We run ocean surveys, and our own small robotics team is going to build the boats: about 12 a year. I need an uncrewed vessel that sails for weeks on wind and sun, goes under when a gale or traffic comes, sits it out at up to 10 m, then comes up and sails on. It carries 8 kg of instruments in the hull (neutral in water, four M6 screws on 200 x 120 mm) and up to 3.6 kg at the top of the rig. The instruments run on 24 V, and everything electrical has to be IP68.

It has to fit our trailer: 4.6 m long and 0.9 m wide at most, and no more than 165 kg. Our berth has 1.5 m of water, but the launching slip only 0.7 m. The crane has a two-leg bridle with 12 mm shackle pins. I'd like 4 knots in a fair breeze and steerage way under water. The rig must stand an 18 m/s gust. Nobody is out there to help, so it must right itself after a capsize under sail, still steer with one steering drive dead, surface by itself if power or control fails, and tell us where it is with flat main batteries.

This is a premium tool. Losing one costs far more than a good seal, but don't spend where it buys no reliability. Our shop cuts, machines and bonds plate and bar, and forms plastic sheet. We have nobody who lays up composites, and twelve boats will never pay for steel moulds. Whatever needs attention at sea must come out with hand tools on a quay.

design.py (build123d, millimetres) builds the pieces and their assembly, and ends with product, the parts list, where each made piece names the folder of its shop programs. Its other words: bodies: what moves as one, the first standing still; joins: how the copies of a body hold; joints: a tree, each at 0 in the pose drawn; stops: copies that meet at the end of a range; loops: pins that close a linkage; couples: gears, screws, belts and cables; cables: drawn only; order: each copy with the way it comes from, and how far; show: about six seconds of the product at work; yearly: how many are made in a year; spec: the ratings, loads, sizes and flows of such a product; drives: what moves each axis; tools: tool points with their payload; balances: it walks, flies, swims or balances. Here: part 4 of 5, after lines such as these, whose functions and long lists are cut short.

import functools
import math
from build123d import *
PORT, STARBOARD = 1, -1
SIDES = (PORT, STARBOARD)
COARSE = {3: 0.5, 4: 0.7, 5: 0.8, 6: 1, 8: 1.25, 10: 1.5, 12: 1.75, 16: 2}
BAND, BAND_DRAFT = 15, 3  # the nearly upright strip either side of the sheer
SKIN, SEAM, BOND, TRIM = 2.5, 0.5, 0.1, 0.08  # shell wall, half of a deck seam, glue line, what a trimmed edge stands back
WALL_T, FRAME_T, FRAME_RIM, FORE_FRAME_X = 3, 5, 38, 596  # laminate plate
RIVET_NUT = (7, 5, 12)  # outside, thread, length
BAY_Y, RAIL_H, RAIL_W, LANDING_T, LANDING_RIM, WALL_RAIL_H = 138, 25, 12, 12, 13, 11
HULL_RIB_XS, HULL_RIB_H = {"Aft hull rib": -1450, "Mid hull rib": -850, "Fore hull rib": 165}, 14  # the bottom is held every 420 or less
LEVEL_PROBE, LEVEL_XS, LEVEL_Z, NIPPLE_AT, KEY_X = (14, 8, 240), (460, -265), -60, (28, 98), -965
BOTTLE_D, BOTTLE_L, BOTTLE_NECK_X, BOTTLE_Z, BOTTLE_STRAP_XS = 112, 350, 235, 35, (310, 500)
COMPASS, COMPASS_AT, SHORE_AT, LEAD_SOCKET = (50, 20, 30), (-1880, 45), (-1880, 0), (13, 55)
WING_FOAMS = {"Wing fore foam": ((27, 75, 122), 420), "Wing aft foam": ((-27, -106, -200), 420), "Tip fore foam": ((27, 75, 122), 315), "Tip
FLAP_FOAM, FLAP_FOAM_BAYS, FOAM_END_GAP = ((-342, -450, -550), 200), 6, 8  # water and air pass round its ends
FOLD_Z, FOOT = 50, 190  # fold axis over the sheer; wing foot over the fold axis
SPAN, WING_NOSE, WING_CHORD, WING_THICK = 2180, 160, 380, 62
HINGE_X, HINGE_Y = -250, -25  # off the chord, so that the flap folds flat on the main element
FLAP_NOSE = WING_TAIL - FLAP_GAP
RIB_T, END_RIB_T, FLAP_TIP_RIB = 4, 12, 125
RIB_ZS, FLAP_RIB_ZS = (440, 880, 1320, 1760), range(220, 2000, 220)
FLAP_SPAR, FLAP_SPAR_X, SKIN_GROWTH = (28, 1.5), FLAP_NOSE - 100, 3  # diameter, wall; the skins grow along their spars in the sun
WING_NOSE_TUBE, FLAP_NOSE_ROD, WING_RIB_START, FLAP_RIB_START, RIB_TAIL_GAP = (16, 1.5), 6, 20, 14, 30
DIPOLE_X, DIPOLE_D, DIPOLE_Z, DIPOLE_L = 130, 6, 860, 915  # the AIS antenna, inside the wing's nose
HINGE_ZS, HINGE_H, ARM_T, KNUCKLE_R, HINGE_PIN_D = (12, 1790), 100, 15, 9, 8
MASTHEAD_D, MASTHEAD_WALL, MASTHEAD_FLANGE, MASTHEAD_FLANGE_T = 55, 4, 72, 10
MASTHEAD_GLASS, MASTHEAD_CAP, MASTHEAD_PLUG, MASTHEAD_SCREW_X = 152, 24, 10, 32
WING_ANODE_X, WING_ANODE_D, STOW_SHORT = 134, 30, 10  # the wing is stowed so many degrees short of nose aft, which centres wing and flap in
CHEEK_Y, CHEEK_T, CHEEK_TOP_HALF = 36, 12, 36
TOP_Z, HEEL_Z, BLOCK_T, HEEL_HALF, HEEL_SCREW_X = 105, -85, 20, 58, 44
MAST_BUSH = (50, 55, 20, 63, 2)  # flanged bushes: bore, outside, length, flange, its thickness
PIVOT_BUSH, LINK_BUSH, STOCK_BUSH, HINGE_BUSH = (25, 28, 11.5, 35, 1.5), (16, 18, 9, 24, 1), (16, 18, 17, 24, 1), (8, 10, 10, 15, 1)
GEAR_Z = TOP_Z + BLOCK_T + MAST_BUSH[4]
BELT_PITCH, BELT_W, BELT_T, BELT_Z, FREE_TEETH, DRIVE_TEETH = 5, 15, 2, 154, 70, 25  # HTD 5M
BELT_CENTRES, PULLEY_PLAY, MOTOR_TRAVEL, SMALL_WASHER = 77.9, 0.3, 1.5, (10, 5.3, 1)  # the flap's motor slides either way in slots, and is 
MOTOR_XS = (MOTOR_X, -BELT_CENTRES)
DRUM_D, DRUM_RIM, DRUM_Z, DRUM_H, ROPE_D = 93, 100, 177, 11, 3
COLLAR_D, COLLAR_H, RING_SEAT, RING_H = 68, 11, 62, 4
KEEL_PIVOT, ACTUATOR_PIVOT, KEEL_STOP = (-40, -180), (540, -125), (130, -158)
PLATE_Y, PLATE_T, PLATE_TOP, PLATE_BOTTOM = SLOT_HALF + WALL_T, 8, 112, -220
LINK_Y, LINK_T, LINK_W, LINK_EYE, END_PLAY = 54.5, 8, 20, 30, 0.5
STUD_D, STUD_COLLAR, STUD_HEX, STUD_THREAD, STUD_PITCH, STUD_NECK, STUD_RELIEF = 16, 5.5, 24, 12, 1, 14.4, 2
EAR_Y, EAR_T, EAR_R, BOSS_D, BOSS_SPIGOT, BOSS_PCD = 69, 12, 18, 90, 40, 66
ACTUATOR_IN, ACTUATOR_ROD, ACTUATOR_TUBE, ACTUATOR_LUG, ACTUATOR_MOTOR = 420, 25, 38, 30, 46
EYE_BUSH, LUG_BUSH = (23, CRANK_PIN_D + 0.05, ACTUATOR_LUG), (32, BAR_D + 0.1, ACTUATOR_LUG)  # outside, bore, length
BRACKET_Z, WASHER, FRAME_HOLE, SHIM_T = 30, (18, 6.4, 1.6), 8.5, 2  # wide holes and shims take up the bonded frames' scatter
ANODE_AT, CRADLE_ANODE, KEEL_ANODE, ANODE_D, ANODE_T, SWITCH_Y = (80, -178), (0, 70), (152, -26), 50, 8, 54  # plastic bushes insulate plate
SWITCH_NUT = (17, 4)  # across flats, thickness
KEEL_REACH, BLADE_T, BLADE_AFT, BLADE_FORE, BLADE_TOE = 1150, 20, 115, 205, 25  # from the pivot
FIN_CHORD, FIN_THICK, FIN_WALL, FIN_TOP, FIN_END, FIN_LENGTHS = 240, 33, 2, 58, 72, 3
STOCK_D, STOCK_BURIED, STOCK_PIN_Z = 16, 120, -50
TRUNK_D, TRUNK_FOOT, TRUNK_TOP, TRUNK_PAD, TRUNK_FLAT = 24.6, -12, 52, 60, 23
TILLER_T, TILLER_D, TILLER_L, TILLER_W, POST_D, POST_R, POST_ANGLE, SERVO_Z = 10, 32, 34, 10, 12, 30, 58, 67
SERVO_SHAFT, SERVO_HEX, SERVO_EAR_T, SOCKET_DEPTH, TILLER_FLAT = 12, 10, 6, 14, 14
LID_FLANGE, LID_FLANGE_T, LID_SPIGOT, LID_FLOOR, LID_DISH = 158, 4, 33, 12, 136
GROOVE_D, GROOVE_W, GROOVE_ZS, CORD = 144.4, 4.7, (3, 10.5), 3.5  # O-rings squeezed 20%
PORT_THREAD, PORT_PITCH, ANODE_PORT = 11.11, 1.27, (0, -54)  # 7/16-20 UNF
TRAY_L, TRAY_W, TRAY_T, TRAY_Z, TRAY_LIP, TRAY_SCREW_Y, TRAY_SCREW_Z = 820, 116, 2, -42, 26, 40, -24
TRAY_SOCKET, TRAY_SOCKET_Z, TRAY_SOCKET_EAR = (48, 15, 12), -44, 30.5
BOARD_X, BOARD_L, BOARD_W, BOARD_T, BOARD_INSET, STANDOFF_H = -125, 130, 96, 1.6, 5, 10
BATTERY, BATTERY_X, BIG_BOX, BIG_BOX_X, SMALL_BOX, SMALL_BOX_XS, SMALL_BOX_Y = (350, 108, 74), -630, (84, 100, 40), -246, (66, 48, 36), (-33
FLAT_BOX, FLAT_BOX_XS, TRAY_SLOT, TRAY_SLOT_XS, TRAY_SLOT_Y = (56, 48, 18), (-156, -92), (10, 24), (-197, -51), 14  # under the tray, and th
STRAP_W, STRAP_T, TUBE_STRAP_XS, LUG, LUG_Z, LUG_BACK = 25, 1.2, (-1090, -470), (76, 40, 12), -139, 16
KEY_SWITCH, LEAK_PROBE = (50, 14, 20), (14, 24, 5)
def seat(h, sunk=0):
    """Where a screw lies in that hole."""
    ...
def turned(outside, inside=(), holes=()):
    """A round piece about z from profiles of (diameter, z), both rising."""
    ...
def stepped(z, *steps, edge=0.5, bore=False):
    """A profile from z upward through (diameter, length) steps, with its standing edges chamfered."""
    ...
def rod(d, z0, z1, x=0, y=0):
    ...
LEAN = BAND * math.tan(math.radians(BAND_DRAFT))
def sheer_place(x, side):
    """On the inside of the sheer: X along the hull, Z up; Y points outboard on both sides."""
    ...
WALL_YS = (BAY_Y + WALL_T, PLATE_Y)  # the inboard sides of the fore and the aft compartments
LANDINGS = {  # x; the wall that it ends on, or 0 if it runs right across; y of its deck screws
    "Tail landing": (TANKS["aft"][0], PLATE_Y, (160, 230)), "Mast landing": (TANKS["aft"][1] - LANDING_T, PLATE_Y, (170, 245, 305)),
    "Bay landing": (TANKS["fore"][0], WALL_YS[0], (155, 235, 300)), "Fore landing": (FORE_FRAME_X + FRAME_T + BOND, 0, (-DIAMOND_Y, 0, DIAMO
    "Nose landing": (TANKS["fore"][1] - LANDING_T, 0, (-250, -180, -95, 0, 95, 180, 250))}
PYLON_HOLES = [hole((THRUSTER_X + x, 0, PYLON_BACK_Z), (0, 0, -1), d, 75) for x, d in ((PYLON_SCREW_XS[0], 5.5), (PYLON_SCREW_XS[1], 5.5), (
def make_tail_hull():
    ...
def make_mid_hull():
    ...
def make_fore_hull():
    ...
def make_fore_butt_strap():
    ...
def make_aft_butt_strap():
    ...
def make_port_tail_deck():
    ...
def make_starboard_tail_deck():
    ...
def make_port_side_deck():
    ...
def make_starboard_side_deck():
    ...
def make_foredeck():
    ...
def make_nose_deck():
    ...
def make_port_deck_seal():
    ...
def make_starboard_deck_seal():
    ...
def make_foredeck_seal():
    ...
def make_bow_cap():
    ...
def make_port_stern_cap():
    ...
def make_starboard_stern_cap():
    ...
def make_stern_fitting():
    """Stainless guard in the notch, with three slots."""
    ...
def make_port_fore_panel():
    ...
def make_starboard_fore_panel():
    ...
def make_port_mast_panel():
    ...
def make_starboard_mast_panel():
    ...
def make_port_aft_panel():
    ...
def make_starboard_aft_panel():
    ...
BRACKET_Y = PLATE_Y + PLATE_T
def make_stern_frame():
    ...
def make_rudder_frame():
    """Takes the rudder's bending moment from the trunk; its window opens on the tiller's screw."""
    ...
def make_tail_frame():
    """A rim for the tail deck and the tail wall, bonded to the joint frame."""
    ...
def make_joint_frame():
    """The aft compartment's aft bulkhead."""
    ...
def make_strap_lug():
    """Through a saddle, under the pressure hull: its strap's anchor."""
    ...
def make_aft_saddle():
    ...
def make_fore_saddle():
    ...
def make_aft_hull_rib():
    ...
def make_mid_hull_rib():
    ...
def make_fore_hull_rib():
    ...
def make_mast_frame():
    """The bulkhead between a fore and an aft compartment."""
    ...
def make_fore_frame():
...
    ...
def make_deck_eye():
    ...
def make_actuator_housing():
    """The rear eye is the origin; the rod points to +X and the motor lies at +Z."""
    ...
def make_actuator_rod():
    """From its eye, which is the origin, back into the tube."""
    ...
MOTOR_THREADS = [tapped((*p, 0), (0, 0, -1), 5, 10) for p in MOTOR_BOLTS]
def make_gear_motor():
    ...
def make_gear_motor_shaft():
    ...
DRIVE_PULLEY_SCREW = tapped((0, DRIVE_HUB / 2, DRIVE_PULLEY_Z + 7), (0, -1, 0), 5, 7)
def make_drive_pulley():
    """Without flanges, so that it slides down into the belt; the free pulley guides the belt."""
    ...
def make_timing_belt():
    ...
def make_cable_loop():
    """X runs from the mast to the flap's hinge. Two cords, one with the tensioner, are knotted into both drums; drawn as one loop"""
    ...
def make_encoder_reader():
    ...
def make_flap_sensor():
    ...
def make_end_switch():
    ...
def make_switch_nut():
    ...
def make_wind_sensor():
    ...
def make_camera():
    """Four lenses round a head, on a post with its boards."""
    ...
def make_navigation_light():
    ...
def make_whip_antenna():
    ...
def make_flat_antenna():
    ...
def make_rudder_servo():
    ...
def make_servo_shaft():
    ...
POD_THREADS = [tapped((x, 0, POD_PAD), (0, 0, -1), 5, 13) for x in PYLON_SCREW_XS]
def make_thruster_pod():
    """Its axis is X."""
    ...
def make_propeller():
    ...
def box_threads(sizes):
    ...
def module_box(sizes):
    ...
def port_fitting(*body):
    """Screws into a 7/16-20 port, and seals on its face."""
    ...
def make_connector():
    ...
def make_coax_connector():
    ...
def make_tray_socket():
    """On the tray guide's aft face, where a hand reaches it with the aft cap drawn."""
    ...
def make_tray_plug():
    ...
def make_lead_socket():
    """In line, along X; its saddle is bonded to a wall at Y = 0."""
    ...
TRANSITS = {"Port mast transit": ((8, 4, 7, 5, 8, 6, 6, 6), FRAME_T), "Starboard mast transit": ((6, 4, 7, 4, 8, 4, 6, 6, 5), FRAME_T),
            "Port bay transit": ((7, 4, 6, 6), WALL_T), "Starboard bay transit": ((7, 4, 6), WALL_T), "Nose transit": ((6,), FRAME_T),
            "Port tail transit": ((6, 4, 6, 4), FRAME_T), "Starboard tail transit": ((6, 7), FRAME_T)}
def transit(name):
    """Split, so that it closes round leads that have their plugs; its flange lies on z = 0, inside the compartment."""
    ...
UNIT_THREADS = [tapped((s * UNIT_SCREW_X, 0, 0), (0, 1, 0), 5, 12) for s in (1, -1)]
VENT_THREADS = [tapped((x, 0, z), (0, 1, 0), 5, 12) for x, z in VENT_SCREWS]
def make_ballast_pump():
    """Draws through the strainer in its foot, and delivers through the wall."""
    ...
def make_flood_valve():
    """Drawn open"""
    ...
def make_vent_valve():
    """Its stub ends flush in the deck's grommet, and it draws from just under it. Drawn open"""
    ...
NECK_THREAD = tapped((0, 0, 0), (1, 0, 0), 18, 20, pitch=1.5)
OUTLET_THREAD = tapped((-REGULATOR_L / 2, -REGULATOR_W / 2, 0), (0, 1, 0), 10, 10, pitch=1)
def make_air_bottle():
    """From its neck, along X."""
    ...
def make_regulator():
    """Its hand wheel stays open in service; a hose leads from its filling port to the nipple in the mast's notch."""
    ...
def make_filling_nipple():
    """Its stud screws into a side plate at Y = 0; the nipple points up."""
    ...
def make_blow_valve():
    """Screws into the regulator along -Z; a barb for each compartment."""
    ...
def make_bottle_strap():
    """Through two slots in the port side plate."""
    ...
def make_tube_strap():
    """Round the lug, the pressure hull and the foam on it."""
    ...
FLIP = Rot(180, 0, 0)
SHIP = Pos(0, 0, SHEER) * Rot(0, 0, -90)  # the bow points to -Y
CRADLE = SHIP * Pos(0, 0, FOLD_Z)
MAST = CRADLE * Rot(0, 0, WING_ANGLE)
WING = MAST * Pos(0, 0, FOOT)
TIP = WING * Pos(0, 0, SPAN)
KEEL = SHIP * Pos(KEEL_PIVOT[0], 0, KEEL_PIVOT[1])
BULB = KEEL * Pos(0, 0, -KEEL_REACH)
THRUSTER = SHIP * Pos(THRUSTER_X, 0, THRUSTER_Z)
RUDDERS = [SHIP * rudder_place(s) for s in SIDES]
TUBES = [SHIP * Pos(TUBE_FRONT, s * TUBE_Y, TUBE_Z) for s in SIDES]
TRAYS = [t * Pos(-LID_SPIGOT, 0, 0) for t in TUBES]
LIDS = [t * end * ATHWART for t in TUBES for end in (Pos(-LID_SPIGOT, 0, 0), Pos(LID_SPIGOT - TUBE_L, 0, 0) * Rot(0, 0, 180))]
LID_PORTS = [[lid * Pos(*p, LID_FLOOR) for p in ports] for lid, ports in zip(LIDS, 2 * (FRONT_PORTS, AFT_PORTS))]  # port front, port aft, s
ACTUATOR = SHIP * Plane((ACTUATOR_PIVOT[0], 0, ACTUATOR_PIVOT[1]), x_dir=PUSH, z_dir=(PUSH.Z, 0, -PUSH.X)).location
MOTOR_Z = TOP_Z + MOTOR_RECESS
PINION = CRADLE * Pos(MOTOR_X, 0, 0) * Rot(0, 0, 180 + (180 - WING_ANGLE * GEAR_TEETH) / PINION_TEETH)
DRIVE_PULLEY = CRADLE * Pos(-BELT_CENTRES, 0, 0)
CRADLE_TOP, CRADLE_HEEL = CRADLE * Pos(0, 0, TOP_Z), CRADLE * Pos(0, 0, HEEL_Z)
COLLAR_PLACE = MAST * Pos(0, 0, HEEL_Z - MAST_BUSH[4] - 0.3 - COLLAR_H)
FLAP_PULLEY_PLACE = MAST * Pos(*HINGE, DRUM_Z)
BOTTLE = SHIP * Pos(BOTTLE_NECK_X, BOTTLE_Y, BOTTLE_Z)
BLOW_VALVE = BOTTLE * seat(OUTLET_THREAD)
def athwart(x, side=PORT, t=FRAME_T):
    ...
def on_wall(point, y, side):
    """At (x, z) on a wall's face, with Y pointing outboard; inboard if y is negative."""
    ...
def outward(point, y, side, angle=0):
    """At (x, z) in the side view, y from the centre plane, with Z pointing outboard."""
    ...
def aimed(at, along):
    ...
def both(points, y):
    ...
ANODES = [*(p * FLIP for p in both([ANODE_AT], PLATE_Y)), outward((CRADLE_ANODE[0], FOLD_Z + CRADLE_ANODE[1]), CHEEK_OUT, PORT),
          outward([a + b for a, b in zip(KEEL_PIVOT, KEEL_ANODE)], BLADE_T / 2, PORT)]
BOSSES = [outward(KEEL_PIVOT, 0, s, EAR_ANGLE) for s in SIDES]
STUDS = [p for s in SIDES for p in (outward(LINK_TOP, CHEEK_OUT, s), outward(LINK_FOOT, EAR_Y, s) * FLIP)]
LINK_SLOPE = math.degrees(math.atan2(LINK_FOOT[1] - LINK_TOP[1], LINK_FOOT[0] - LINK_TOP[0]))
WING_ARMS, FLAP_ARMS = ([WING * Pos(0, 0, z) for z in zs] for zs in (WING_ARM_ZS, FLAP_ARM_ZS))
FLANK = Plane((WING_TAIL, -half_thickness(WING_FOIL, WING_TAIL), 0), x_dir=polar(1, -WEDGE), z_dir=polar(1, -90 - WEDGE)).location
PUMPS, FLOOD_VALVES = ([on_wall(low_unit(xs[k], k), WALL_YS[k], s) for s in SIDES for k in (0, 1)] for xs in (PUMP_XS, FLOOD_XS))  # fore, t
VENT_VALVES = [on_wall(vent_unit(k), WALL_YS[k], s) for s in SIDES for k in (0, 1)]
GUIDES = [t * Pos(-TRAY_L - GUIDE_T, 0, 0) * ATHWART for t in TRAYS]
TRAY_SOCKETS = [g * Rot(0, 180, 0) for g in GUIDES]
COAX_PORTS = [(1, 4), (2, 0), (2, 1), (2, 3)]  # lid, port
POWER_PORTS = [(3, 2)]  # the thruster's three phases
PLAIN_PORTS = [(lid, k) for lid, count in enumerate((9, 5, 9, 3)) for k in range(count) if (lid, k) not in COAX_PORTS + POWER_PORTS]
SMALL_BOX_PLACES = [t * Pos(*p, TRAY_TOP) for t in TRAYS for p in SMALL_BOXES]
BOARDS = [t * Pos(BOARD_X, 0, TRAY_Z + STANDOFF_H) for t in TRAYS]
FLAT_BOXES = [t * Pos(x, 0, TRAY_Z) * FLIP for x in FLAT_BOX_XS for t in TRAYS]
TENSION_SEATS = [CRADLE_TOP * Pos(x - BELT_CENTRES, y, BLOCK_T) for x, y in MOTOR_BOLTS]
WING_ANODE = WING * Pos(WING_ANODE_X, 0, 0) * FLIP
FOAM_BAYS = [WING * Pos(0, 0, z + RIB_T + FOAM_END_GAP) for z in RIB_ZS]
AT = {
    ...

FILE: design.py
    "Trunnion screw": [p * FLIP for p in both([(x, FOLD_Z + z) for x, z in TRUNNION_BOLTS], CHEEK_Y)],
    "Keel shaft": [outward(KEEL_PIVOT, 0, PORT)], "Tie bar": [outward(p, 0, PORT) for p in TIE_BARS], "Tie screw": both(TIE_BARS, BRACKET_Y),
    "Shaft washer": both([KEEL_PIVOT], BRACKET_Y), "Shaft screw": both([KEEL_PIVOT], BRACKET_Y + 2),
    "Anode": ANODES, "Anode screw": [p * Pos(0, 0, ANODE_T) for p in ANODES],
    "End switch": [outward(p, SWITCH_Y, PORT) for p in SWITCHES], "Switch nut": [outward(p, BRACKET_Y, PORT) for p in SWITCHES],
    "Filling nipple": [on_wall(NIPPLE_AT, -PLATE_Y, STARBOARD)],
    "Air bottle": [BOTTLE], "Regulator": [BOTTLE], "Blow valve": [BLOW_VALVE], "Bottle strap": [athwart(x - STRAP_W / 2, PORT, STRAP_W) for x in BOTTLE_STRAP_XS],
    "Actuator housing": [ACTUATOR], "Actuator rod": [ACTUATOR * Pos(ACTUATOR_OUT, 0, 0)],
    "Eye bush": [outward(CRANK_PIN, -ACTUATOR_LUG / 2, PORT)], "Lug bush": [outward(ACTUATOR_PIVOT, -ACTUATOR_LUG / 2, PORT)],
    "Lug spacer": both([ACTUATOR_PIVOT], (ACTUATOR_LUG + END_PLAY) / 2), "Rod spacer": both([CRANK_PIN], (ACTUATOR_LUG + END_PLAY) / 2),
    "Crank pin": [outward(CRANK_PIN, 0, PORT)], "Crank set screw": [CRADLE * upright(CHEEK_Y, CHEEK_T, s) * seat(CRANK_LOCK, 1 + SLIP / 2) for s in SIDES],
    "Link stud": STUDS, "Stud washer": STUDS, "Link clip": [p * Pos(0, 0, STUD_CLIP_Z + 0.02) for p in STUDS],
    "Link bush": [p * Pos(0, 0, STUD_COLLAR + LINK_BUSH[4]) * FLIP for p in STUDS],
    "Fold link": [SHIP * Pos(LINK_TOP[0], 0, LINK_TOP[1]) * upright(LINK_Y, LINK_T, s) * Rot(0, 0, LINK_SLOPE) for s in SIDES],
    "Pivot bush": [p * FLIP for p in both([(0, FOLD_Z)], PLATE_Y)] + both([KEEL_PIVOT], EAR_Y + EAR_T),

    "Keel blade": [KEEL * Plane.XZ.offset(-BLADE_T / 2).location], "Keel boss": BOSSES, "Keel ear": [b * Pos(0, 0, EAR_Y) for b in BOSSES],
    "Keel screw": [b * Pos(*p, BOSS_NECK) for b in BOSSES for p in BOSS_SCREWS], "Shear pin": [b * Pos(*SHEAR_PIN_AT, EAR_Y + EAR_T) for b in BOSSES],
    "Keel fairing": [KEEL * Pos(0, 0, -FIN_TOP - FIN_STEP * (k + 1)) for k in range(FIN_LENGTHS)], **dict.fromkeys(["Keel cuff", "Port bulb", "Starboard bulb"], [BULB]),
    "Bulb bolt": [BULB * seat(h) for h in BULB_BORES],

    "Cradle cheek": [CRADLE * upright(CHEEK_Y, CHEEK_T, s) for s in SIDES], "Cradle top": [CRADLE_TOP], "Cradle heel": [CRADLE_HEEL],
    "Top screw": [CRADLE_TOP * seat(h) for h in TOP_SCREW_HOLES], "Heel screw": both([(x, FOLD_Z + z) for x, z in HEEL_SCREWS], CHEEK_OUT),
    "Mast bush": [CRADLE_TOP * Pos(0, 0, BLOCK_T), CRADLE_HEEL * FLIP],
    "Gear motor": [CRADLE * Pos(x, 0, MOTOR_Z) for x in MOTOR_XS], "Gear motor shaft": [p * Pos(0, 0, MOTOR_Z) for p in (PINION, DRIVE_PULLEY)],
    "Motor screw": [CRADLE_TOP * seat(h) for h in MOTOR_SCREW_HOLES], "Tension washer": TENSION_SEATS, "Tension screw": [p * Pos(0, 0, SMALL_WASHER[2]) for p in TENSION_SEATS],
    "Wing pinion": [PINION * Pos(0, 0, GEAR_Z)], "Drive pulley": [DRIVE_PULLEY],
    "Hub set screw": [PINION * Pos(0, 0, GEAR_Z) * seat(PINION_SCREW), DRIVE_PULLEY * seat(DRIVE_PULLEY_SCREW)],
    "Timing belt": [CRADLE * Pos(0, 0, BELT_Z)], "Free pulley": [MAST], "Flap pulley": [FLAP_PULLEY_PLACE],
    "Cable loop": [MAST * Pos(0, 0, DRUM_Z + 2.5) * Rot(0, 0, math.degrees(math.atan2(HINGE_Y, HINGE_X)))],
    "Pulley screw": [FLAP_PULLEY_PLACE * seat(h) for h in FLAP_PULLEY_HOLES],
    "Wing gear": [MAST * Pos(0, 0, GEAR_Z)], "Gear screw": [MAST * Pos(0, 0, GEAR_Z) * seat(h) for h in GEAR_HOLES],
    "Drive guard": [CRADLE_TOP * Rot(0, 0, a) for a in (0, 180)], "Guard screw": [CRADLE_TOP * seat(h) for h in GUARD_HOLES],
    "Mast collar": [COLLAR_PLACE], "Encoder ring": [COLLAR_PLACE], "Collar screw": [COLLAR_PLACE * seat(h, 1) for h in COLLAR_HOLES],
    "Encoder reader": [CRADLE_HEEL], "Reader screw": [CRADLE_HEEL * Pos(*p, -14) * FLIP for p in READER_SCREWS],

    **dict.fromkeys(["Spar", "Root rib", "Port wing skin", "Starboard wing skin", "Port flap skin", "Starboard flap skin"], [WING]),
    "Grommet": [WING * seat(h) for h in SPAR_HOLES],
    "Wing rib": [WING * Pos(0, 0, z) for z in RIB_ZS], "Flap rib": [WING * Pos(0, 0, z) for z in FLAP_RIB_ZS],
    "Wing fore foam": FOAM_BAYS[1:-1], "Wing aft foam": FOAM_BAYS[:-1], **dict.fromkeys(["Tip fore foam", "Tip aft foam"], FOAM_BAYS[-1:]),
    "Flap foam": [WING * Pos(0, 0, z + RIB_T + FOAM_END_GAP) for z in FLAP_RIB_ZS[-FLAP_FOAM_BAYS - 1:-1]],
    "Wing anode": [WING_ANODE], "Wing anode screw": [WING_ANODE * Pos(0, 0, ANODE_T)],
    "Flap spar": [WING * Pos(FLAP_SPAR_X, 0, DRUM_Z + DRUM_H + END_RIB_T - FOOT + BOND)], "AIS antenna": [WING * Pos(DIPOLE_X, 0, DIPOLE_Z)],
    "Wing nose tube": [WING * Pos(WING_NOSE - RIB_INSET - WING_NOSE_TUBE[0] / 2, 0, END_RIB_T + 1)],
    "Flap nose rod": [WING * Pos(FLAP_NOSE - RIB_INSET - FLAP_NOSE_ROD / 2, 0, END_RIB_T + 1)],
    **dict.fromkeys(["Tip rib", "Flap tip rib"], [TIP * Pos(0, 0, -END_RIB_T)]),
    "Flap root rib": [MAST * Pos(0, 0, DRUM_Z + DRUM_H)],
    "Wing insert": WING_ARMS, "Hinge plate": [WING * Pos(0, 0, z) * FLANK for z in HINGE_ZS],
    "Wing arm": WING_ARMS, "Flap arm": FLAP_ARMS, "Flap insert": FLAP_ARMS,
    "Wing arm screw": [a * seat(h) for a in WING_ARMS for h in WING_ARM_SCREW_HOLES],
    "Flap arm screw": [a * seat(h) for a in FLAP_ARMS for h in FLAP_ARM_SCREW_HOLES],
    "Hinge bush": [a * (Pos(*HINGE, 0) * FLIP if k % 2 else Pos(*HINGE, ARM_T)) for k, a in enumerate(WING_ARMS)],
    "Hinge pin": [WING * Pos(*HINGE, z) for z in HINGE_ZS], "Hinge set screw": [a * seat(FLAP_ARM_LOCK) for a in FLAP_ARMS],
    "Flap magnet": [WING * Pos(*HINGE, HINGE_ZS[0] + HINGE_H)], "Flap sensor": [WING * Pos(0, 0, HINGE_ZS[0] + HINGE_H)],
    "Masthead base": [TIP], "Whip antenna": [TIP], "Masthead screw": [TIP * seat(h) for h in MASTHEAD_BASE_HOLES],
    "Masthead glass": [TIP * Pos(0, 0, MASTHEAD_FLANGE_T)], "Camera": [TIP * Pos(0, 0, MASTHEAD_FLANGE_T + MASTHEAD_PLUG)],
    "Masthead cap": [TIP * Pos(0, 0, MASTHEAD_FLANGE_T + MASTHEAD_GLASS)], "Navigation light": [TIP * Pos(0, 0, MASTHEAD_FLANGE_T + MASTHEAD_GLASS - MASTHEAD_PLUG)],
    "Wind sensor": [TIP * Pos(0, 0, MASTHEAD_FLANGE_T + MASTHEAD_GLASS + MASTHEAD_CAP)],

    "Port trunk": RUDDERS[:1], "Starboard trunk": RUDDERS[1:], "Rudder blade": RUDDERS, "Rudder stock": RUDDERS,
    "Stock bush": [r * p for r in RUDDERS for p in (Pos(0, 0, TRUNK_TOP), Pos(0, 0, TRUNK_FOOT) * FLIP)],
    "Stock pin": [r * Pos(0, 12, STOCK_PIN_Z) * Rot(90, 0, 0) for r in RUDDERS],
    "Tiller": [r * Pos(0, 0, TILLER_Z) for r in RUDDERS], "Tiller screw": [r * Pos(0, 0, TILLER_Z) * seat(TILLER_SCREW) for r in RUDDERS],
    **dict.fromkeys(["Rudder servo", "Servo shaft"], [r * Pos(0, 0, SERVO_Z) for r in RUDDERS]),
    "Servo screw": [r * Pos(*p, SERVO_Z + SERVO_EAR_T) for r in RUDDERS for p in POSTS],
    "Thruster pod": [THRUSTER], "Propeller": [THRUSTER], "Pylon screw": [SHIP * seat(h) for h in PYLON_HOLES[:2]],

    "Pressure tube": TUBES, "End cap": LIDS[::2], "Aft end cap": LIDS[1::2], "Tray": TRAYS, "Tray guide": GUIDES,
    "Tray socket": TRAY_SOCKETS, "Tray plug": [p * Pos(0, 0, TRAY_SOCKET[2]) for p in TRAY_SOCKETS], "Socket screw": [p * Pos(*at, 2) for p in TRAY_SOCKETS for at in SOCKET_SCREWS],
    "O-ring": [lid * Pos(0, 0, z + GROOVE_W / 2) for lid in LIDS for z in GROOVE_ZS],
    "End cap screw": [t * seat(h) for t in TUBES for h in TUBE_HOLES],
    "Connector": [LID_PORTS[lid][k] for lid, k in PLAIN_PORTS], "Coax connector": [LID_PORTS[lid][k] for lid, k in COAX_PORTS],
    "Power connector": [LID_PORTS[lid][k] for lid, k in POWER_PORTS],
    "Depth sensor": [LID_PORTS[3][3]], "Vent plug": [LID_PORTS[1][5], LID_PORTS[3][4], LID_PORTS[3][5]], "Cap anode": [lid * Pos(*ANODE_PORT, LID_FLOOR) for lid in LIDS],
    **{name: [t * aimed((x, *p), (way, 0, 0)) for t in TRAYS for p in TRAY_SCREWS] for name, x, way in (("Tray screw", -TRAY_T, 1), ("Guide screw", TRAY_T - TRAY_L, -1))},
    "Module screw": [t * Pos(*p, TRAY_Z) * FLIP for t in TRAYS for p in MODULE_SCREWS], "Flat box screw": [t * Pos(*p, TRAY_TOP) for t in TRAYS for p in FLAT_BOX_SCREWS],
    "Ideal diode": FLAT_BOXES[:2], "Satellite beacon": FLAT_BOXES[2:3], "Reserve watchdog": FLAT_BOXES[3:],
    "Standoff": [t * Pos(BOARD_X + x, y, TRAY_Z) for t in TRAYS for x, y in BOARD_HOLES],
    "Drive board": BOARDS, "Board screw": [b * Pos(*p, BOARD_T) for b in BOARDS for p in BOARD_HOLES],
    "Battery": [t * Pos(BATTERY_X, 0, TRAY_TOP) for t in TRAYS],
    "Mission computer": [TRAYS[0] * Pos(BIG_BOX_X, 0, TRAY_TOP)], "Radio unit": [TRAYS[1] * Pos(BIG_BOX_X, 0, TRAY_TOP)],
    "Solar charger": [SMALL_BOX_PLACES[k] for k in (0, 2, 6)], "Contactor": [SMALL_BOX_PLACES[k] for k in (3, 7)],
    "Inertial unit": SMALL_BOX_PLACES[1:2], "Thruster controller": SMALL_BOX_PLACES[4:5], "AIS tracker": SMALL_BOX_PLACES[5:6],
    "Leak probe": [t * Pos(-30, 0, TRAY_TOP + LEAK_PROBE[2] / 2) for t in TRAYS],
    "Key switch": [SHIP * sheer_place(KEY_X, PORT) * Pos(0, -LEAN * RAIL_H / 2 / BAND - RAIL_W - BOND - KEY_SWITCH[1] / 2, 0)],
    "Tube strap": [athwart(x - STRAP_W / 2, s, STRAP_W) for s in SIDES for x in TUBE_STRAP_XS],

    "Ballast pump": PUMPS, "Flood valve": FLOOD_VALVES, "Vent valve": VENT_VALVES,
    "Level probe": [on_wall((x, LEVEL_Z), y + BOND + LEVEL_PROBE[1] / 2, s) for s in SIDES for x, y in zip(LEVEL_XS, WALL_YS)],

    "Unit screw": [p * seat(h, -WALL_T) for units in zip(PUMPS, FLOOD_VALVES, VENT_VALVES) for p, threads in zip(units, (UNIT_THREADS, UNIT_THREADS, VENT_THREADS)) for h in threads],
}


def copies(name, part):
    return [place * part for place in AT[name]]


if __name__ == "__main__":
    assembly = Compound(children=[
        *copies("Mid hull", make_mid_hull()),  # Mid hull
        *copies("Tail hull", make_tail_hull()),  # Tail hull
        *copies("Fore hull", make_fore_hull()),  # Fore hull
        *copies("Fore butt strap", make_fore_butt_strap()),  # Fore butt strap
        *copies("Aft butt strap", make_aft_butt_strap()),  # Aft butt strap
        *copies("Port tail deck", make_port_tail_deck()),  # Port tail deck
        *copies("Starboard tail deck", make_starboard_tail_deck()),  # Starboard tail deck
        *copies("Port side deck", make_port_side_deck()),  # Port side deck
        *copies("Starboard side deck", make_starboard_side_deck()),  # Starboard side deck
        *copies("Foredeck", make_foredeck()),  # Foredeck
        *copies("Nose deck", make_nose_deck()),  # Nose deck
        *copies("Port deck seal", make_port_deck_seal()),  # Port deck seal
        *copies("Starboard deck seal", make_starboard_deck_seal()),  # Starboard deck seal
        *copies("Foredeck seal", make_foredeck_seal()),  # Foredeck seal
        *copies("Vent grommet", make_vent_grommet()),  # Vent grommet
        *copies("Bow cap", make_bow_cap()),  # Bow cap
        *copies("Port stern cap", make_port_stern_cap()),  # Port stern cap
        *copies("Starboard stern cap", make_starboard_stern_cap()),  # Starboard stern cap
        *copies("Port fore panel", make_port_fore_panel()),  # Port fore panel
        *copies("Starboard fore panel", make_starboard_fore_panel()),  # Starboard fore panel
        *copies("Port mast panel", make_port_mast_panel()),  # Port mast panel
        *copies("Starboard mast panel", make_starboard_mast_panel()),  # Starboard mast panel
        *copies("Port aft panel", make_port_aft_panel()),  # Port aft panel
        *copies("Starboard aft panel", make_starboard_aft_panel()),  # Starboard aft panel
        *copies("Thruster pylon", make_thruster_pylon()),  # Thruster pylon
        *copies("Pylon pad", make_pylon_pad()),  # Pylon pad
        *copies("Stern frame", make_stern_frame()),  # Stern frame
        *copies("Fore frame", make_fore_frame()),  # Fore frame
        *copies("Nose frame", make_nose_frame()),  # Nose frame
        *copies("Bow frame", make_bow_frame()),  # Bow frame
        *copies("Rudder frame", make_rudder_frame()),  # Rudder frame
        *copies("Tail frame", make_tail_frame()),  # Tail frame
        *copies("Joint frame", make_joint_frame()),  # Joint frame
        *copies("Aft saddle", make_aft_saddle()),  # Aft saddle
        *copies("Fore saddle", make_fore_saddle()),  # Fore saddle
        *copies("Mast frame", make_mast_frame()),  # Mast frame
        *copies("Aft hull rib", make_aft_hull_rib()),  # Aft hull rib
        *copies("Mid hull rib", make_mid_hull_rib()),  # Mid hull rib
        *copies("Fore hull rib", make_fore_hull_rib()),  # Fore hull rib
        *copies("Slot wall", make_slot_wall()),  # Slot wall
        *copies("Tail wall", make_tail_wall()),  # Tail wall
        *copies("Slot floor", make_slot_floor()),  # Slot floor
        *copies("Bay wall", make_bay_wall()),  # Bay wall
        *copies("Centre wall", make_centre_wall()),  # Centre wall
        *copies("Slot log", make_slot_log()),  # Slot log
        *copies("Bay log", make_bay_log()),  # Bay log
        *copies("Bay post", make_bay_post()),  # Bay post
        *copies("Port fore rail", make_port_fore_rail()),  # Port fore rail
        *copies("Starboard fore rail", make_starboard_fore_rail()),  # Starboard fore rail
        *copies("Port aft rail", make_port_aft_rail()),  # Port aft rail
        *copies("Starboard aft rail", make_starboard_aft_rail()),  # Starboard aft rail
        *copies("Port carlin", make_port_carlin()),  # Port carlin
        *copies("Starboard carlin", make_starboard_carlin()),  # Starboard carlin
        *copies("Bay rail", make_bay_rail()),  # Bay rail
        *copies("Tail landing", make_tail_landing()),  # Tail landing
        *copies("Mast landing", make_mast_landing()),  # Mast landing
        *copies("Bay landing", make_bay_landing()),  # Bay landing
        *copies("Fore landing", make_fore_landing()),  # Fore landing
        *copies("Nose landing", make_nose_landing()),  # Nose landing
        *copies("Payload shelf", make_payload_shelf()),  # Payload shelf
        *copies("Strap lug", make_strap_lug()),  # Strap lug
        *copies("Lifting plate", make_lifting_plate()),  # Lifting plate
        *copies("Lifting pad", make_lifting_pad()),  # Lifting pad
        *copies("Lifting screw", countersunk_screw(5, 16)),  # Lifting screw
        *copies("Port mast transit", transit("Port mast transit")),  # Port mast transit
        *copies("Starboard mast transit", transit("Starboard mast transit")),  # Starboard mast transit
        *copies("Port bay transit", transit("Port bay transit")),  # Port bay transit
        *copies("Starboard bay transit", transit("Starboard bay transit")),  # Starboard bay transit
        *copies("Port tail transit", transit("Port tail transit")),  # Port tail transit
        *copies("Starboard tail transit", transit("Starboard tail transit")),  # Starboard tail transit
        *copies("Nose transit", transit("Nose transit")),  # Nose transit
        *copies("Lead socket", make_lead_socket()),  # Lead socket
        *copies("Thruster socket", make_lead_socket()),  # Thruster socket
        *copies("Compass", cuboid(COMPASS)),  # Compass
        *copies("Deck eye", make_deck_eye()),  # Deck eye
        *copies("Slot cover", make_slot_cover()),  # Slot cover
        *copies("Sheer cleat", make_sheer_cleat()),  # Sheer cleat
        *copies("Carlin cleat", make_carlin_cleat()),  # Carlin cleat
        *copies("Bay cleat", make_bay_cleat()),  # Bay cleat
        *copies("Deck screw", button_screw(5, 14)),  # Deck screw
        *copies("Rivet nut", tube(*RIVET_NUT)),  # Rivet nut
        *copies("Bow screw", button_screw(5, 16)),  # Bow screw
        *copies("Stern screw", tapping_screw(19)),  # Stern screw
        *copies("Stern fitting", make_stern_fitting()),  # Stern fitting
        *copies("Fitting screw", tapping_screw(13)),  # Fitting screw
        *copies("Flat antenna", make_flat_antenna()),  # Flat antenna
        *copies("Top foam", make_top_foam()),  # Top foam
        *copies("Fore foam", make_fore_foam()),  # Fore foam
        *copies("Nose foam", make_nose_foam()),  # Nose foam
        *copies("Side plate", make_side_plate()),  # Side plate
        *copies("Frame bracket", make_frame_bracket()),  # Frame bracket
        *copies("Bracket shim", make_bracket_shim()),  # Bracket shim
        *copies("Bracket screw", cap_screw(6, 14)),  # Bracket screw
        *copies("Frame screw", button_screw(6, 16)),  # Frame screw
        *copies("Washer", tube(*WASHER)),  # Washer
        *copies("Trunnion", make_trunnion()),  # Trunnion
        *copies("Trunnion screw", button_screw(6, 25)),  # Trunnion screw
        *copies("Keel shaft", make_keel_shaft()),  # Keel shaft
        *copies("Tie bar", make_tie_bar()),  # Tie bar
        *copies("Tie screw", cap_screw(12, 25)),  # Tie screw
        *copies("Shaft washer", tube(24, 8.4, 2)),  # Shaft washer
        *copies("Shaft screw", button_screw(8, 16)),  # Shaft screw
        *copies("Anode", make_anode()),  # Anode
        *copies("Anode screw", countersunk_screw(6, 16)),  # Anode screw
        *copies("End switch", make_end_switch()),  # End switch
        *copies("Switch nut", make_switch_nut()),  # Switch nut
        *copies("Actuator housing", make_actuator_housing()),  # Actuator housing
        *copies("Actuator rod", make_actuator_rod()),  # Actuator rod
        *copies("Eye bush", tube(*EYE_BUSH)),  # Eye bush
        *copies("Lug bush", tube(*LUG_BUSH)),  # Lug bush
        *copies("Lug spacer", make_lug_spacer()),  # Lug spacer
        *copies("Rod spacer", make_rod_spacer()),  # Rod spacer
        *copies("Crank pin", make_crank_pin()),  # Crank pin
        *copies("Crank set screw", set_screw(5, 8)),  # Crank set screw
        *copies("Link stud", make_link_stud()),  # Link stud
        *copies("Stud washer", tube(*STUD_WASHER)),  # Stud washer
        *copies("Link clip", make_link_clip()),  # Link clip
        *copies("Link bush", bush(LINK_BUSH)),  # Link bush
        *copies("Fold link", make_fold_link()),  # Fold link
        *copies("Pivot bush", bush(PIVOT_BUSH)),  # Pivot bush
        *copies("Keel blade", make_keel_blade()),  # Keel blade
        *copies("Keel boss", make_keel_boss()),  # Keel boss
        *copies("Keel ear", make_keel_ear()),  # Keel ear
        *copies("Keel screw", cap_screw(8, 25)),  # Keel screw
        *copies("Shear pin", make_shear_pin()),  # Shear pin
        *copies("Keel fairing", make_keel_fairing()),  # Keel fairing
        *copies("Keel cuff", make_keel_cuff()),  # Keel cuff
        *copies("Port bulb", make_port_bulb()),  # Port bulb
        *copies("Starboard bulb", make_starboard_bulb()),  # Starboard bulb
        *copies("Bulb bolt", cap_screw(12, 80)),  # Bulb bolt
        *copies("Cradle cheek", make_cradle_cheek()),  # Cradle cheek
        *copies("Cradle top", make_cradle_top()),  # Cradle top
        *copies("Cradle heel", make_cradle_heel()),  # Cradle heel
        *copies("Top screw", cap_screw(6, 25)),  # Top screw
        *copies("Heel screw", button_screw(8, 25)),  # Heel screw
        *copies("Mast bush", bush(MAST_BUSH)),  # Mast bush
        *copies("Gear motor", make_gear_motor()),  # Gear motor
        *copies("Gear motor shaft", make_gear_motor_shaft()),  # Gear motor shaft
        *copies("Motor screw", countersunk_screw(5, 16)),  # Motor screw
        *copies("Tension washer", tube(*SMALL_WASHER)),  # Tension washer
        *copies("Tension screw", cap_screw(5, 16)),  # Tension screw
        *copies("Wing pinion", make_wing_pinion()),  # Wing pinion
        *copies("Drive pulley", make_drive_pulley()),  # Drive pulley
        *copies("Hub set screw", set_screw(5, 5)),  # Hub set screw
        *copies("Timing belt", make_timing_belt()),  # Timing belt
        *copies("Free pulley", make_free_pulley()),  # Free pulley
        *copies("Flap pulley", make_flap_pulley()),  # Flap pulley
        *copies("Cable loop", make_cable_loop()),  # Cable loop
        *copies("Pulley screw", countersunk_screw(5, 22)),  # Pulley screw
        *copies("Wing gear", make_wing_gear()),  # Wing gear
        *copies("Gear screw", cap_screw(4, 50)),  # Gear screw
        *copies("Drive guard", make_drive_guard()),  # Drive guard
        *copies("Guard screw", button_screw(4, 10)),  # Guard screw
        *copies("Mast collar", make_mast_collar()),  # Mast collar
        *copies("Encoder ring", tube(COLLAR_D, RING_SEAT, RING_H)),  # Encoder ring
        *copies("Collar screw", set_screw(4, 8)),  # Collar screw
        *copies("Encoder reader", make_encoder_reader()),  # Encoder reader
        *copies("Reader screw", countersunk_screw(3, 20)),  # Reader screw
        *copies("Spar", make_spar()),  # Spar
        *copies("Flap spar", make_flap_spar()),  # Flap spar
        *copies("Wing nose tube", make_wing_nose_tube()),  # Wing nose tube
        *copies("Flap nose rod", make_flap_nose_rod()),  # Flap nose rod
        *copies("AIS antenna", rod(DIPOLE_D, 0, DIPOLE_L)),  # AIS antenna
        *copies("Root rib", make_root_rib()),  # Root rib
        *copies("Port wing skin", make_port_wing_skin()),  # Port wing skin
        *copies("Starboard wing skin", make_starboard_wing_skin()),  # Starboard wing skin
        *copies("Port flap skin", make_port_flap_skin()),  # Port flap skin
        *copies("Starboard flap skin", make_starboard_flap_skin()),  # Starboard flap skin
        *copies("Grommet", make_grommet()),  # Grommet
        *copies("Wing rib", make_wing_rib()),  # Wing rib
        *copies("Flap rib", make_flap_rib()),  # Flap rib
        *copies("Wing fore foam", make_wing_fore_foam()),  # Wing fore foam
        *copies("Wing aft foam", make_wing_aft_foam()),  # Wing aft foam
        *copies("Tip fore foam", make_tip_fore_foam()),  # Tip fore foam
        *copies("Tip aft foam", make_tip_aft_foam()),  # Tip aft foam
        *copies("Flap foam", make_flap_foam()),  # Flap foam
        *copies("Wing anode", make_anode(WING_ANODE_D)),  # Wing anode
        *copies("Wing anode screw", countersunk_screw(6, 16)),  # Wing anode screw
        *copies("Tip rib", make_tip_rib()),  # Tip rib
        *copies("Flap tip rib", make_flap_tip_rib()),  # Flap tip rib
        *copies("Flap root rib", make_flap_root_rib()),  # Flap root rib
        *copies("Wing insert", make_wing_insert()),  # Wing insert
        *copies("Hinge plate", make_hinge_plate()),  # Hinge plate
        *copies("Wing arm", make_wing_arm()),  # Wing arm
        *copies("Flap arm", make_flap_arm()),  # Flap arm
        *copies("Flap insert", make_flap_insert()),  # Flap insert
        *copies("Wing arm screw", countersunk_screw(5, 30)),  # Wing arm screw
        *copies("Flap arm screw", countersunk_screw(5, 30)),  # Flap arm screw
        *copies("Hinge bush", bush(HINGE_BUSH)),  # Hinge bush
        *copies("Hinge pin", turned(stepped(0, (HINGE_PIN_D, HINGE_H)))),  # Hinge pin
        *copies("Hinge set screw", set_screw(4, 5)),  # Hinge set screw
        *copies("Flap magnet", rod(6, 0, 3)),  # Flap magnet
        *copies("Flap sensor", make_flap_sensor()),  # Flap sensor
        *copies("Masthead base", make_masthead_base()),  # Masthead base
        *copies("Whip antenna", make_whip_antenna()),  # Whip antenna
        *copies("Masthead screw", cap_screw(4, 20)),  # Masthead screw
        *copies("Masthead glass", make_masthead_glass()),  # Masthead glass
        *copies("Camera", make_camera()),  # Camera
        *copies("Masthead cap", make_masthead_cap()),  # Masthead cap
        *copies("Navigation light", make_navigation_light()),  # Navigation light
        *copies("Wind sensor", make_wind_sensor()),  # Wind sensor
        *copies("Port trunk", make_port_trunk()),  # Port trunk
        *copies("Starboard trunk", make_starboard_trunk()),  # Starboard trunk
        *copies("Rudder blade", make_rudder_blade()),  # Rudder blade
        *copies("Rudder stock", make_rudder_stock()),  # Rudder stock
        *copies("Stock bush", bush(STOCK_BUSH)),  # Stock bush
        *copies("Stock pin", turned(stepped(0, (5, 24)))),  # Stock pin
        *copies("Tiller", make_tiller()),  # Tiller
        *copies("Tiller screw", cap_screw(4, 30)),  # Tiller screw
        *copies("Rudder servo", make_rudder_servo()),  # Rudder servo
        *copies("Servo shaft", make_servo_shaft()),  # Servo shaft
        *copies("Servo screw", tapping_screw(19)),  # Servo screw
        *copies("Thruster pod", make_thruster_pod()),  # Thruster pod
        *copies("Propeller", make_propeller()),  # Propeller
        *copies("Pylon screw", cap_screw(5, 80)),  # Pylon screw
        *copies("Pressure tube", make_pressure_tube()),  # Pressure tube
        *copies("End cap", make_end_cap()),  # End cap
        *copies("Aft end cap", make_aft_end_cap()),  # Aft end cap
        *copies("Tray", make_tray()),  # Tray
        *copies("Tray guide", make_tray_guide()),  # Tray guide
        *copies("Tray socket", make_tray_socket()),  # Tray socket
        *copies("Tray plug", make_tray_plug()),  # Tray plug
        *copies("Socket screw", button_screw(4, 12)),  # Socket screw
        *copies("O-ring", make_o_ring()),  # O-ring
        *copies("End cap screw", button_screw(4, 10)),  # End cap screw
        *copies("Connector", make_connector()),  # Connector
        *copies("Coax connector", make_coax_connector()),  # Coax connector
        *copies("Power connector", make_connector()),  # Power connector
        *copies("Cap anode", port_fitting(rod(20, 8, 48))),  # Cap anode
        *copies("Depth sensor", port_fitting(rod(16, 8, 24))),  # Depth sensor
        *copies("Vent plug", port_fitting(rod(12, 8, 14))),  # Vent plug
        *copies("Tray screw", button_screw(4, 8)),  # Tray screw
        *copies("Guide screw", button_screw(4, 12)),  # Guide screw
        *copies("Module screw", button_screw(4, 8)),  # Module screw
        *copies("Standoff", tube(4.2, 3, STANDOFF_H)),  # Standoff
        *copies("Drive board", make_drive_board()),  # Drive board
        *copies("Board screw", button_screw(3, 6)),  # Board screw
        *copies("Battery", module_box(BATTERY)),  # Battery
        *copies("Mission computer", module_box(BIG_BOX)),  # Mission computer
        *copies("Radio unit", module_box(BIG_BOX)),  # Radio unit
        *copies("Solar charger", module_box(SMALL_BOX)),  # Solar charger
        *copies("Contactor", module_box(SMALL_BOX)),  # Contactor
        *copies("Inertial unit", module_box(SMALL_BOX)),  # Inertial unit
        *copies("Thruster controller", module_box(SMALL_BOX)),  # Thruster controller
        *copies("AIS tracker", module_box(SMALL_BOX)),  # AIS tracker
        *copies("Ideal diode", module_box(FLAT_BOX)),  # Ideal diode
        *copies("Satellite beacon", module_box(FLAT_BOX)),  # Satellite beacon
        *copies("Reserve watchdog", module_box(FLAT_BOX)),  # Reserve watchdog
        *copies("Flat box screw", button_screw(4, 8)),  # Flat box screw
        *copies("Leak probe", cuboid(LEAK_PROBE)),  # Leak probe
        *copies("Key switch", cuboid(KEY_SWITCH)),  # Key switch
        *copies("Tube strap", make_tube_strap()),  # Tube strap
        *copies("Ballast pump", make_ballast_pump()),  # Ballast pump
        *copies("Flood valve", make_flood_valve()),  # Flood valve
        *copies("Vent valve", make_vent_valve()),  # Vent valve
        *copies("Level probe", cuboid(LEVEL_PROBE)),  # Level probe
        *copies("Unit screw", button_screw(5, 14)),  # Unit screw
        *copies("Air bottle", make_air_bottle()),  # Air bottle
        *copies("Regulator", make_regulator()),  # Regulator
        *copies("Filling nipple", make_filling_nipple()),  # Filling nipple
        *copies("Blow valve", make_blow_valve()),  # Blow valve
        *copies("Bottle strap", make_bottle_strap()),  # Bottle strap
    ])


# ======== The product

def every(*names):
    return [f"{name}-{k + 1}" for name in names for k in range(len(AT[name]))]


def of(side, *names):
    """The copies on one side."""
    return [c for name in names for c in (every(name)[:len(AT[name]) // 2] if side == PORT else every(name)[len(AT[name]) // 2:])]


def place_of(copy):
    name, number = copy.rsplit("-", 1)
    return AT[name][int(number) - 1]


def xyz(place, x=0, y=0, z=0):
    return [round(v, 3) for v in (place * Pos(x, y, z)).position]


def way(place, x=0, y=0, z=1):
    return [round(v, 6) for v in (place * Pos(x, y, z)).position - place.position]


def made(name, material, finish, **more):
    return {name: {"folder": name.lower().replace(" ", "_"), "material": material, "finish": finish, **more}}


def bought(name, what, finish="stainless steel", material="stainless steel 316", **more):
    return {name: {"bought": what, "material": material, "finish": finish, **more}}


def female(holes):
    return [{"male": False, "d": h["tap"], "pitch": h.get("pitch") or COARSE[h["tap"]], "from": list(h["at"]),
             "to": list(Vector(h["at"]) + Vector(h["along"]) * h["tap_depth"])} for h in holes]


def male(d, pitch, z0, z1):
    return [{"male": True, "d": d, "pitch": pitch, "from": [0, 0, z0], "to": [0, 0, z1]}]


WHITE, BLACK, OLIVE, CREAM, CELLS = "white plastic", "black plastic", "#a9a67a plastic", "#eadfb4 plastic", "#1b1d33 plastic"
ANODISED, STEEL, LAMINATE, ALLOY, MARINE = "black anodised aluminium", "stainless steel", "phenolic laminate", "aluminium 6061-T6", "stainless steel 316"
ACTUATOR_NAME = "subsea linear actuator 24 V 3.5 A, 5500 N at 4 mm/s, 6000 N peak, 12 kN static, stroke 250, self-locking screw, encoder, rod seal and wiper"
MOTOR_NAME = "subsea gear motor 24 V 40 W, 16 N m, 8 rpm, self-locking worm stage, shaft 15 for 1500 N radial load, encoder, double lip seal"
SERVO_NAME = "subsea servo 24 V 20 W, 10 N m, 200:1, position feedback, shaft seal, hexagon shaft 10 with cross hole"
TRAY_PLUG_NAME = "latching mixed-contact D-sub connector 24W7: 5 power (20 A each), 2 coaxial and 17 signal (5 A) contacts"
THRUSTER_NAME = "brushless thruster pod 24 V 250 W, 70 N, 3000 rpm, potted windings"
ENCODER_NAME = "potted absolute magnetic encoder ring and reader, 5 V"
PORT_MALE = male(PORT_THREAD, PORT_PITCH, 0, -LID_FLOOR)

PIECES = {}

for entry in [
    *(made(n, "ASA", WHITE) for n in ("Mid hull", "Tail hull", "Fore hull", "Port tail deck", "Starboard tail deck", "Port side deck", "Starboard side deck", "Foredeck",
                                      "Nose deck", "Port wing skin", "Starboard wing skin", "Port flap skin", "Starboard flap skin",
                                      "Fore butt strap", "Aft butt strap", "Wing nose tube", "Flap nose rod")),
    made("Slot log", "ASA", WHITE), made("Bay log", "ASA", WHITE),
    made("Bow cap", "HDPE", "#f2e20c plastic"),
    *(made(n, "PA12", "#d42a35 paint") for n in ("Port stern cap", "Starboard stern cap")),
    *(made(n, "PA12", "white paint") for n in ("Rudder blade", "Keel fairing", "Keel cuff", "Thruster pylon")),
    *(made(n, "PA12", BLACK) for n in ("Port trunk", "Starboard trunk", "Pylon pad", "Free pulley", "Drive guard")),
    *(made(n, LAMINATE, OLIVE) for n in ("Stern frame", "Rudder frame", "Tail frame", "Joint frame", "Aft saddle", "Fore saddle", "Mast frame", "Fore frame", "Nose frame", "Bow frame",
                                         "Slot wall", "Slot floor", "Sheer cleat", "Carlin cleat", "Bay wall", "Centre wall", "Port fore rail", "Starboard fore rail", "Port aft rail",
                                         "Starboard aft rail", "Port carlin", "Starboard carlin", "Bay rail", *LANDINGS, "Payload shelf", "Strap lug", "Lifting pad", "Bracket shim",
                                         *HULL_RIB_XS, "Bay post", "Bay cleat")),
    made("Wing gear", LAMINATE, "#6b4a2b plastic"),
    made("Tail wall", LAMINATE, "white paint"), made("Slot cover", "PVC", "dark grey plastic"),
    *(made(n, LAMINATE, CREAM) for n in ("Wing rib", "Tip rib", "Wing insert", "Flap rib", "Flap root rib", "Flap tip rib", "Flap insert")),
    *(made(n, "foam", "#d9c27a foam") for n in ("Nose foam", "Fore foam", "Top foam", *WING_FOAMS, "Flap foam")),
    *(made(n, ALLOY, ANODISED) for n in ("Frame bracket", "Tie bar", "Cradle top", "Cradle heel", "Keel blade", "Keel boss",
                                         "Mast collar", "Pressure tube", "End cap", "Aft end cap", "Spar", "Flap spar")),
    made("Side plate", ALLOY, ANODISED, threads=female(SIDE_PLATE_HOLES[-2:])),
    made("Cradle cheek", ALLOY, ANODISED, threads=female(CHEEK_HOLES[2:3])), made("Keel ear", ALLOY, ANODISED, threads=female(EAR_HOLES[-1:])),
    *(made(n, ALLOY, "aluminium") for n in ("Root rib", "Hinge plate", "Wing arm", "Flap arm", "Shear pin")),
    *(made(n, MARINE, STEEL) for n in ("Stern fitting", "Lifting plate", "Trunnion", "Keel shaft", "Crank pin", "Fold link", "Rudder stock", "Tiller", "Wing pinion")),
    made("Link stud", MARINE, STEEL, threads=male(STUD_D, STUD_PITCH, -STUD_THREAD, 0)),
    *(made(n, "acetal (POM)", WHITE) for n in ("Rod spacer", "Lug spacer", "Flap pulley", "Tray guide")),
    *(made(n, "cast iron", "dark grey paint") for n in ("Port bulb", "Starboard bulb")),
    made("Tray", "aluminium 5052-H32", "aluminium"), made("Drive board", "FR4", "green plastic"),
    made("Masthead base", "PVC", BLACK), made("Masthead glass", "acrylic", "clear"), made("Masthead cap", "PVC", "light grey plastic"),

    *(bought(f"{side} {part} panel", f"flexible solar laminate {watts} W with bypass diode and potted lead", CELLS, "ETFE laminate", grams=grams)
      for side in ("Port", "Starboard") for part, watts, grams in (("fore", 33, 330), ("mast", 14, 150), ("aft", 58, 580))),
    bought("Actuator housing", ACTUATOR_NAME, ANODISED, "aluminium", grams=2000), bought("Actuator rod", ACTUATOR_NAME, grams=750),
    bought("Gear motor", MOTOR_NAME, ANODISED, "aluminium", grams=1150, threads=female(MOTOR_THREADS)), bought("Gear motor shaft", MOTOR_NAME, grams=90),
    bought("Rudder servo", SERVO_NAME, ANODISED, "aluminium", grams=420), bought("Servo shaft", SERVO_NAME, grams=18),
    bought("Thruster pod", THRUSTER_NAME, BLACK, "PC", grams=620, threads=female(POD_THREADS)), bought("Propeller", THRUSTER_NAME, BLACK, "PC", grams=70),
    bought("Encoder ring", ENCODER_NAME, "dark grey plastic", "ferrite", grams=10), bought("Encoder reader", ENCODER_NAME, BLACK, "epoxy", grams=14),
    bought("Flap sensor", "potted absolute magnetic angle sensor 5 V", "grey plastic", "epoxy", grams=8), bought("Flap magnet", "MAGNET 6x3", "nickel", "neodymium"),  # potted over with epoxy
    bought("End switch", "subsea inductive proximity switch M12, 24 V NPN, range 4 mm", grams=35, threads=male(12, 1, 4, 50)),
    bought("Switch nut", "thin lock nut M12x1, 17 across flats", grams=4, threads=[{**male(12, 1, 0, SWITCH_NUT[1])[0], "male": False}]),
    bought("Drive pulley", "timing pulley HTD 5M, 25 teeth, 15 wide, no flanges, bore 15 with keyway", "aluminium", "aluminium", grams=60, threads=female([DRIVE_PULLEY_SCREW])),
    bought("Timing belt", "timing belt HTD 410-5M-15, aramid cord", "black rubber", "TPU", grams=20),
    bought("Cable loop", "3 mm low-stretch fibre cord, 8 kN, with its tensioner", "dark grey fabric", "fabric", grams=25),
    *(bought(n, f"flanged plain bush {s[0]} x {s[1]} x {s[2]}, flange {s[3]}, plastic", "#c9b98a plastic", "bearing polymer")
      for n, s in (("Mast bush", MAST_BUSH), ("Pivot bush", PIVOT_BUSH), ("Link bush", LINK_BUSH), ("Stock bush", STOCK_BUSH), ("Hinge bush", HINGE_BUSH))),
    *(bought(n, f"plain sleeve bush {s[1]:.0f} x {s[0]} x {s[2]}, plastic", "#c9b98a plastic", "bearing polymer") for n, s in (("Eye bush", EYE_BUSH), ("Lug bush", LUG_BUSH))),
    bought("Grommet", "rubber grommet for a hole of 8, bore 4", "black rubber", "rubber EPDM"),
    bought("Vent grommet", "rubber grommet for a hole of 20, bore 15, panel 2.5", "white rubber", "rubber EPDM", grams=2),
    *(bought(n, "closed-cell EPDM sponge strip 12 x 6, soft, self-adhesive, corners bonded", "black foam", "EPDM foam", grams=grams)
      for n, grams in (("Port deck seal", 35), ("Starboard deck seal", 35), ("Foredeck seal", 50))),
    bought("Deck eye", "eye bolt M5 x 14, stainless", grams=10, threads=male(5, 0.8, 0, -14)),
    bought("Cap anode", "zinc rod anode 20 x 40 on a 7/16-20 plug with face seal", "zinc", "zinc", grams=110, threads=PORT_MALE),
    bought("Anode", "zinc disc anode 50 x 8", "zinc", "zinc", grams=105), bought("Wing anode", "zinc disc anode 30 x 8", "zinc", "zinc", grams=36),
    bought("Wind sensor", "ultrasonic anemometer 24 V 0.5 W, M12 spigot with face seal", BLACK, "ASA", grams=110, threads=male(12, 1.75, 0, -16)),
    bought("Camera", "360 degree camera module 24 V 3 W", BLACK, "ABS", grams=90), bought("Navigation light", "LED navigation light module 24 V 2 W", "silver plastic", "PC", grams=35),
    bought("Whip antenna", "radio whip antenna with stand-offs", "#18233a plastic", "ASA", grams=30),
    bought("Flat antenna", "potted satellite and GNSS patch antenna", WHITE, "ASA", grams=45),
    bought("AIS antenna", "sealed VHF sleeve dipole 162 MHz, 50 ohm", WHITE, "glass fibre", grams=55), bought("Compass", "potted three-axis compass 24 V 0.3 W with CAN", BLACK, "epoxy", grams=45),
    bought("Battery", "lithium-ion battery pack 25.2 V 36 Ah with protection board, 20 A fuse and thermistor", "#2a5db0 plastic", "lithium-ion cells", grams=5200, threads=female(box_threads(BATTERY))),
    *(bought(n, what, "dark grey paint", "aluminium", grams=grams, threads=female(box_threads(sizes))) for n, what, grams, sizes in (
        ("Mission computer", "mission computer 24 V 4 W with CAN and Ethernet", 260, BIG_BOX), ("Radio unit", "satellite, Wi-Fi and 900 MHz radio unit with GNSS receiver 24 V 3 W", 280, BIG_BOX),
        ("Solar charger", "buck-boost MPPT charger 29.4 V 4 A with panel and shore inputs", 110, SMALL_BOX), ("Contactor", "contactor 24 V 40 A with fuse holder", 130, SMALL_BOX),
        ("Inertial unit", "inertial unit with GNSS receiver 24 V 1 W", 70, SMALL_BOX), ("Thruster controller", "brushless speed controller 24 V 20 A", 90, SMALL_BOX),
        ("AIS tracker", "AIS transponder with backup tracker 24 V 1 W", 120, SMALL_BOX),
        ("Ideal diode", "ideal-diode power module 24 V 20 A, with a bus tie limited to 8 A and a shore input with diode and 10 A fuse", 60, FLAT_BOX),
        ("Satellite beacon", "Iridium beacon with GNSS receiver and its own protected cell, 24 V 1 W", 70, FLAT_BOX),
        ("Reserve watchdog", "watchdog timer with CAN, its own protected 3 Wh cell and a timed valve output 24 V 0.2 A", 70, FLAT_BOX))),
    bought("Leak probe", "leak probe 5 V", "blue plastic", "epoxy", grams=3), bought("Key switch", "potted latching magnetic switch 24 V 1 A, range 25 mm", "red plastic", "epoxy", grams=20),
    bought("Connector", "wet-mate bulkhead connector 7/16-20 with face seal and keyed plug, 8 contacts, 20 A in all", "black rubber", grams=45, threads=PORT_MALE),
    bought("Depth sensor", "depth sensor 3 bar absolute, 5 V, output 0.5 to 4.5 V, 7/16-20", grams=35, threads=PORT_MALE), bought("Vent plug", "pressure relief valve 0.6 bar with vacuum test port and face seal, 7/16-20", grams=25, threads=PORT_MALE),
    bought("O-ring", "ORING 144x3.5", "black rubber", "rubber NBR"),
    bought("Coax connector", "underwater coaxial bulkhead connector 50 ohm to 3 GHz, 7/16-20 with face seal and plug", grams=40, threads=PORT_MALE),
    bought("Power connector", "wet-mate bulkhead connector 7/16-20 with face seal and keyed plug, 3 contacts of 20 A each", "black rubber", grams=45, threads=PORT_MALE),
    bought("Thruster socket", "wet-mate in-line connector 13 mm with keyed plug, 3 contacts of 20 A each, in a saddle", "black rubber", "rubber CR", grams=16),
    bought("Tray socket", TRAY_PLUG_NAME, BLACK, "PBT", grams=14), bought("Tray plug", TRAY_PLUG_NAME, BLACK, "PBT", grams=12),
    bought("Lead socket", "wet-mate in-line connector 13 mm with keyed plug or dummy, 8 contacts, 20 A in all, in a saddle", "black rubber", "rubber CR", grams=16),
    *(bought(n, f"split cable transit 40 mm, IP68, for cables of {', '.join(map(str, cables))}", BLACK, "PA6", grams=18) for n, (cables, _) in TRANSITS.items()),
    bought("Ballast pump", "submersible centrifugal pump 24 V 36 W, 35 l/min, with strainer and non-return valve", BLACK, "PP", grams=340, threads=female(UNIT_THREADS)),
    bought("Flood valve", "submersible motorised valve 24 V 5 W, bore 25, shut at rest, relief at 0.03 bar either way", "grey plastic", "PP", grams=260, threads=female(UNIT_THREADS)),
    bought("Vent valve", "submersible solenoid valve 24 V 5 W, bore 11, shut at rest", "grey plastic", "PP", grams=140, threads=female(VENT_THREADS)),
    bought("Air bottle", "carbon-wrapped air cylinder 2 l, 300 bar, M18x1.5, filled", BLACK, "carbon composite", grams=2000, threads=female([NECK_THREAD])),
    bought("Regulator", "cylinder valve with regulator 300 to 6 bar over ambient, burst disc, filling port and 24 V pressure sender with CAN", "chrome", "brass", grams=330,
           threads=[{**male(18, 1.5, 0, 0)[0], "to": [16, 0, 0]}, *female([OUTLET_THREAD])]),
    bought("Blow valve", "submersible solenoid valve 24 V 2 W, shut at rest, two outlets of 14 l/min and two of 7, with non-return valves", BLACK, "acetal", grams=110, threads=male(10, 1, 0, -8)),
    bought("Filling nipple", "300 bar quick-coupling filling nipple with non-return valve and cap, M6 stud", grams=65, threads=[{**male(6, 1, 0, 0)[0], "to": [0, -PLATE_T, 0]}]),
    bought("Level probe", "potted capacitive level probe 24 V 0.1 W with CAN, 240 long", BLACK, "epoxy", grams=35),
    *(bought(n, "webbing strap 25 mm with cam buckle", "#a9a67a fabric", "fabric", grams=45) for n in ("Tube strap", "Bottle strap")),
    bought("Rivet nut", "blind rivet nut M5, flush head, knurled", grams=2, threads=[{**male(5, 0.8, 0, RIVET_NUT[2])[0], "male": False}]),
    bought("Washer", "large washer ISO7093 M6"), bought("Shaft washer", "large washer ISO7093 M8"), bought("Standoff", "STANDOFF M3x10"),
    bought("Stud washer", "washer 16.5 x 28 x 2"), bought("Tension washer", "ISO7089 M5"), bought("Link clip", "DIN6799 12"), bought("Hinge pin", "ISO2338 8x100"),
    bought("Stock pin", "grooved pin 5 x 24, to ISO 8740"),
    *(bought(n, what) for n, what in {
        "Deck screw": "ISO7380 M5x14", "Bow screw": "ISO7380 M5x16", "Stern screw": "TAPPING 4.8x19", "Fitting screw": "TAPPING 4.8x13",
        "Bracket screw": "ISO4762 M6x14", "Frame screw": "ISO7380 M6x16", "Socket screw": "ISO7380 M4x12", "Trunnion screw": "ISO7380 M6x25",
        "Shaft screw": "ISO7380 M8x16", "Tie screw": "ISO4762 M12x25", "Anode screw": "ISO10642 M6x16", "Lifting screw": "ISO10642 M5x16",
        "Keel screw": "ISO4762 M8x25", "Bulb bolt": "ISO4762 M12x80", "Top screw": "ISO4762 M6x25", "Heel screw": "ISO7380 M8x25", "Motor screw": "ISO10642 M5x16",
        "Crank set screw": "ISO4026 M5x8", "Hub set screw": "ISO4026 M5x5", "Pulley screw": "ISO10642 M5x22", "Gear screw": "ISO4762 M4x50",
        "Guard screw": "ISO7380 M4x10", "Collar screw": "ISO4026 M4x8", "Reader screw": "ISO10642 M3x20", "Wing arm screw": "ISO10642 M5x30",
        "Flap arm screw": "ISO10642 M5x30", "Hinge set screw": "ISO4026 M4x5", "Masthead screw": "ISO4762 M4x20", "Tiller screw": "ISO4762 M4x30",
        "Servo screw": "TAPPING 4.8x19", "Pylon screw": "ISO4762 M5x80", "End cap screw": "ISO7380 M4x10", "Tray screw": "ISO7380 M4x8",
        "Guide screw": "ISO7380 M4x12", "Module screw": "ISO7380 M4x8", "Board screw": "ISO7380 M3x6", "Unit screw": "ISO7380 M5x14",
        "Tension screw": "ISO4762 M5x16", "Wing anode screw": "ISO10642 M6x16", "Flat box screw": "ISO7380 M4x8"}.items()),
]:
    PIECES.update(entry)

RUDDER_PARTS = ("Rudder blade", "Rudder stock", "Stock pin", "Tiller", "Tiller screw", "Servo shaft")
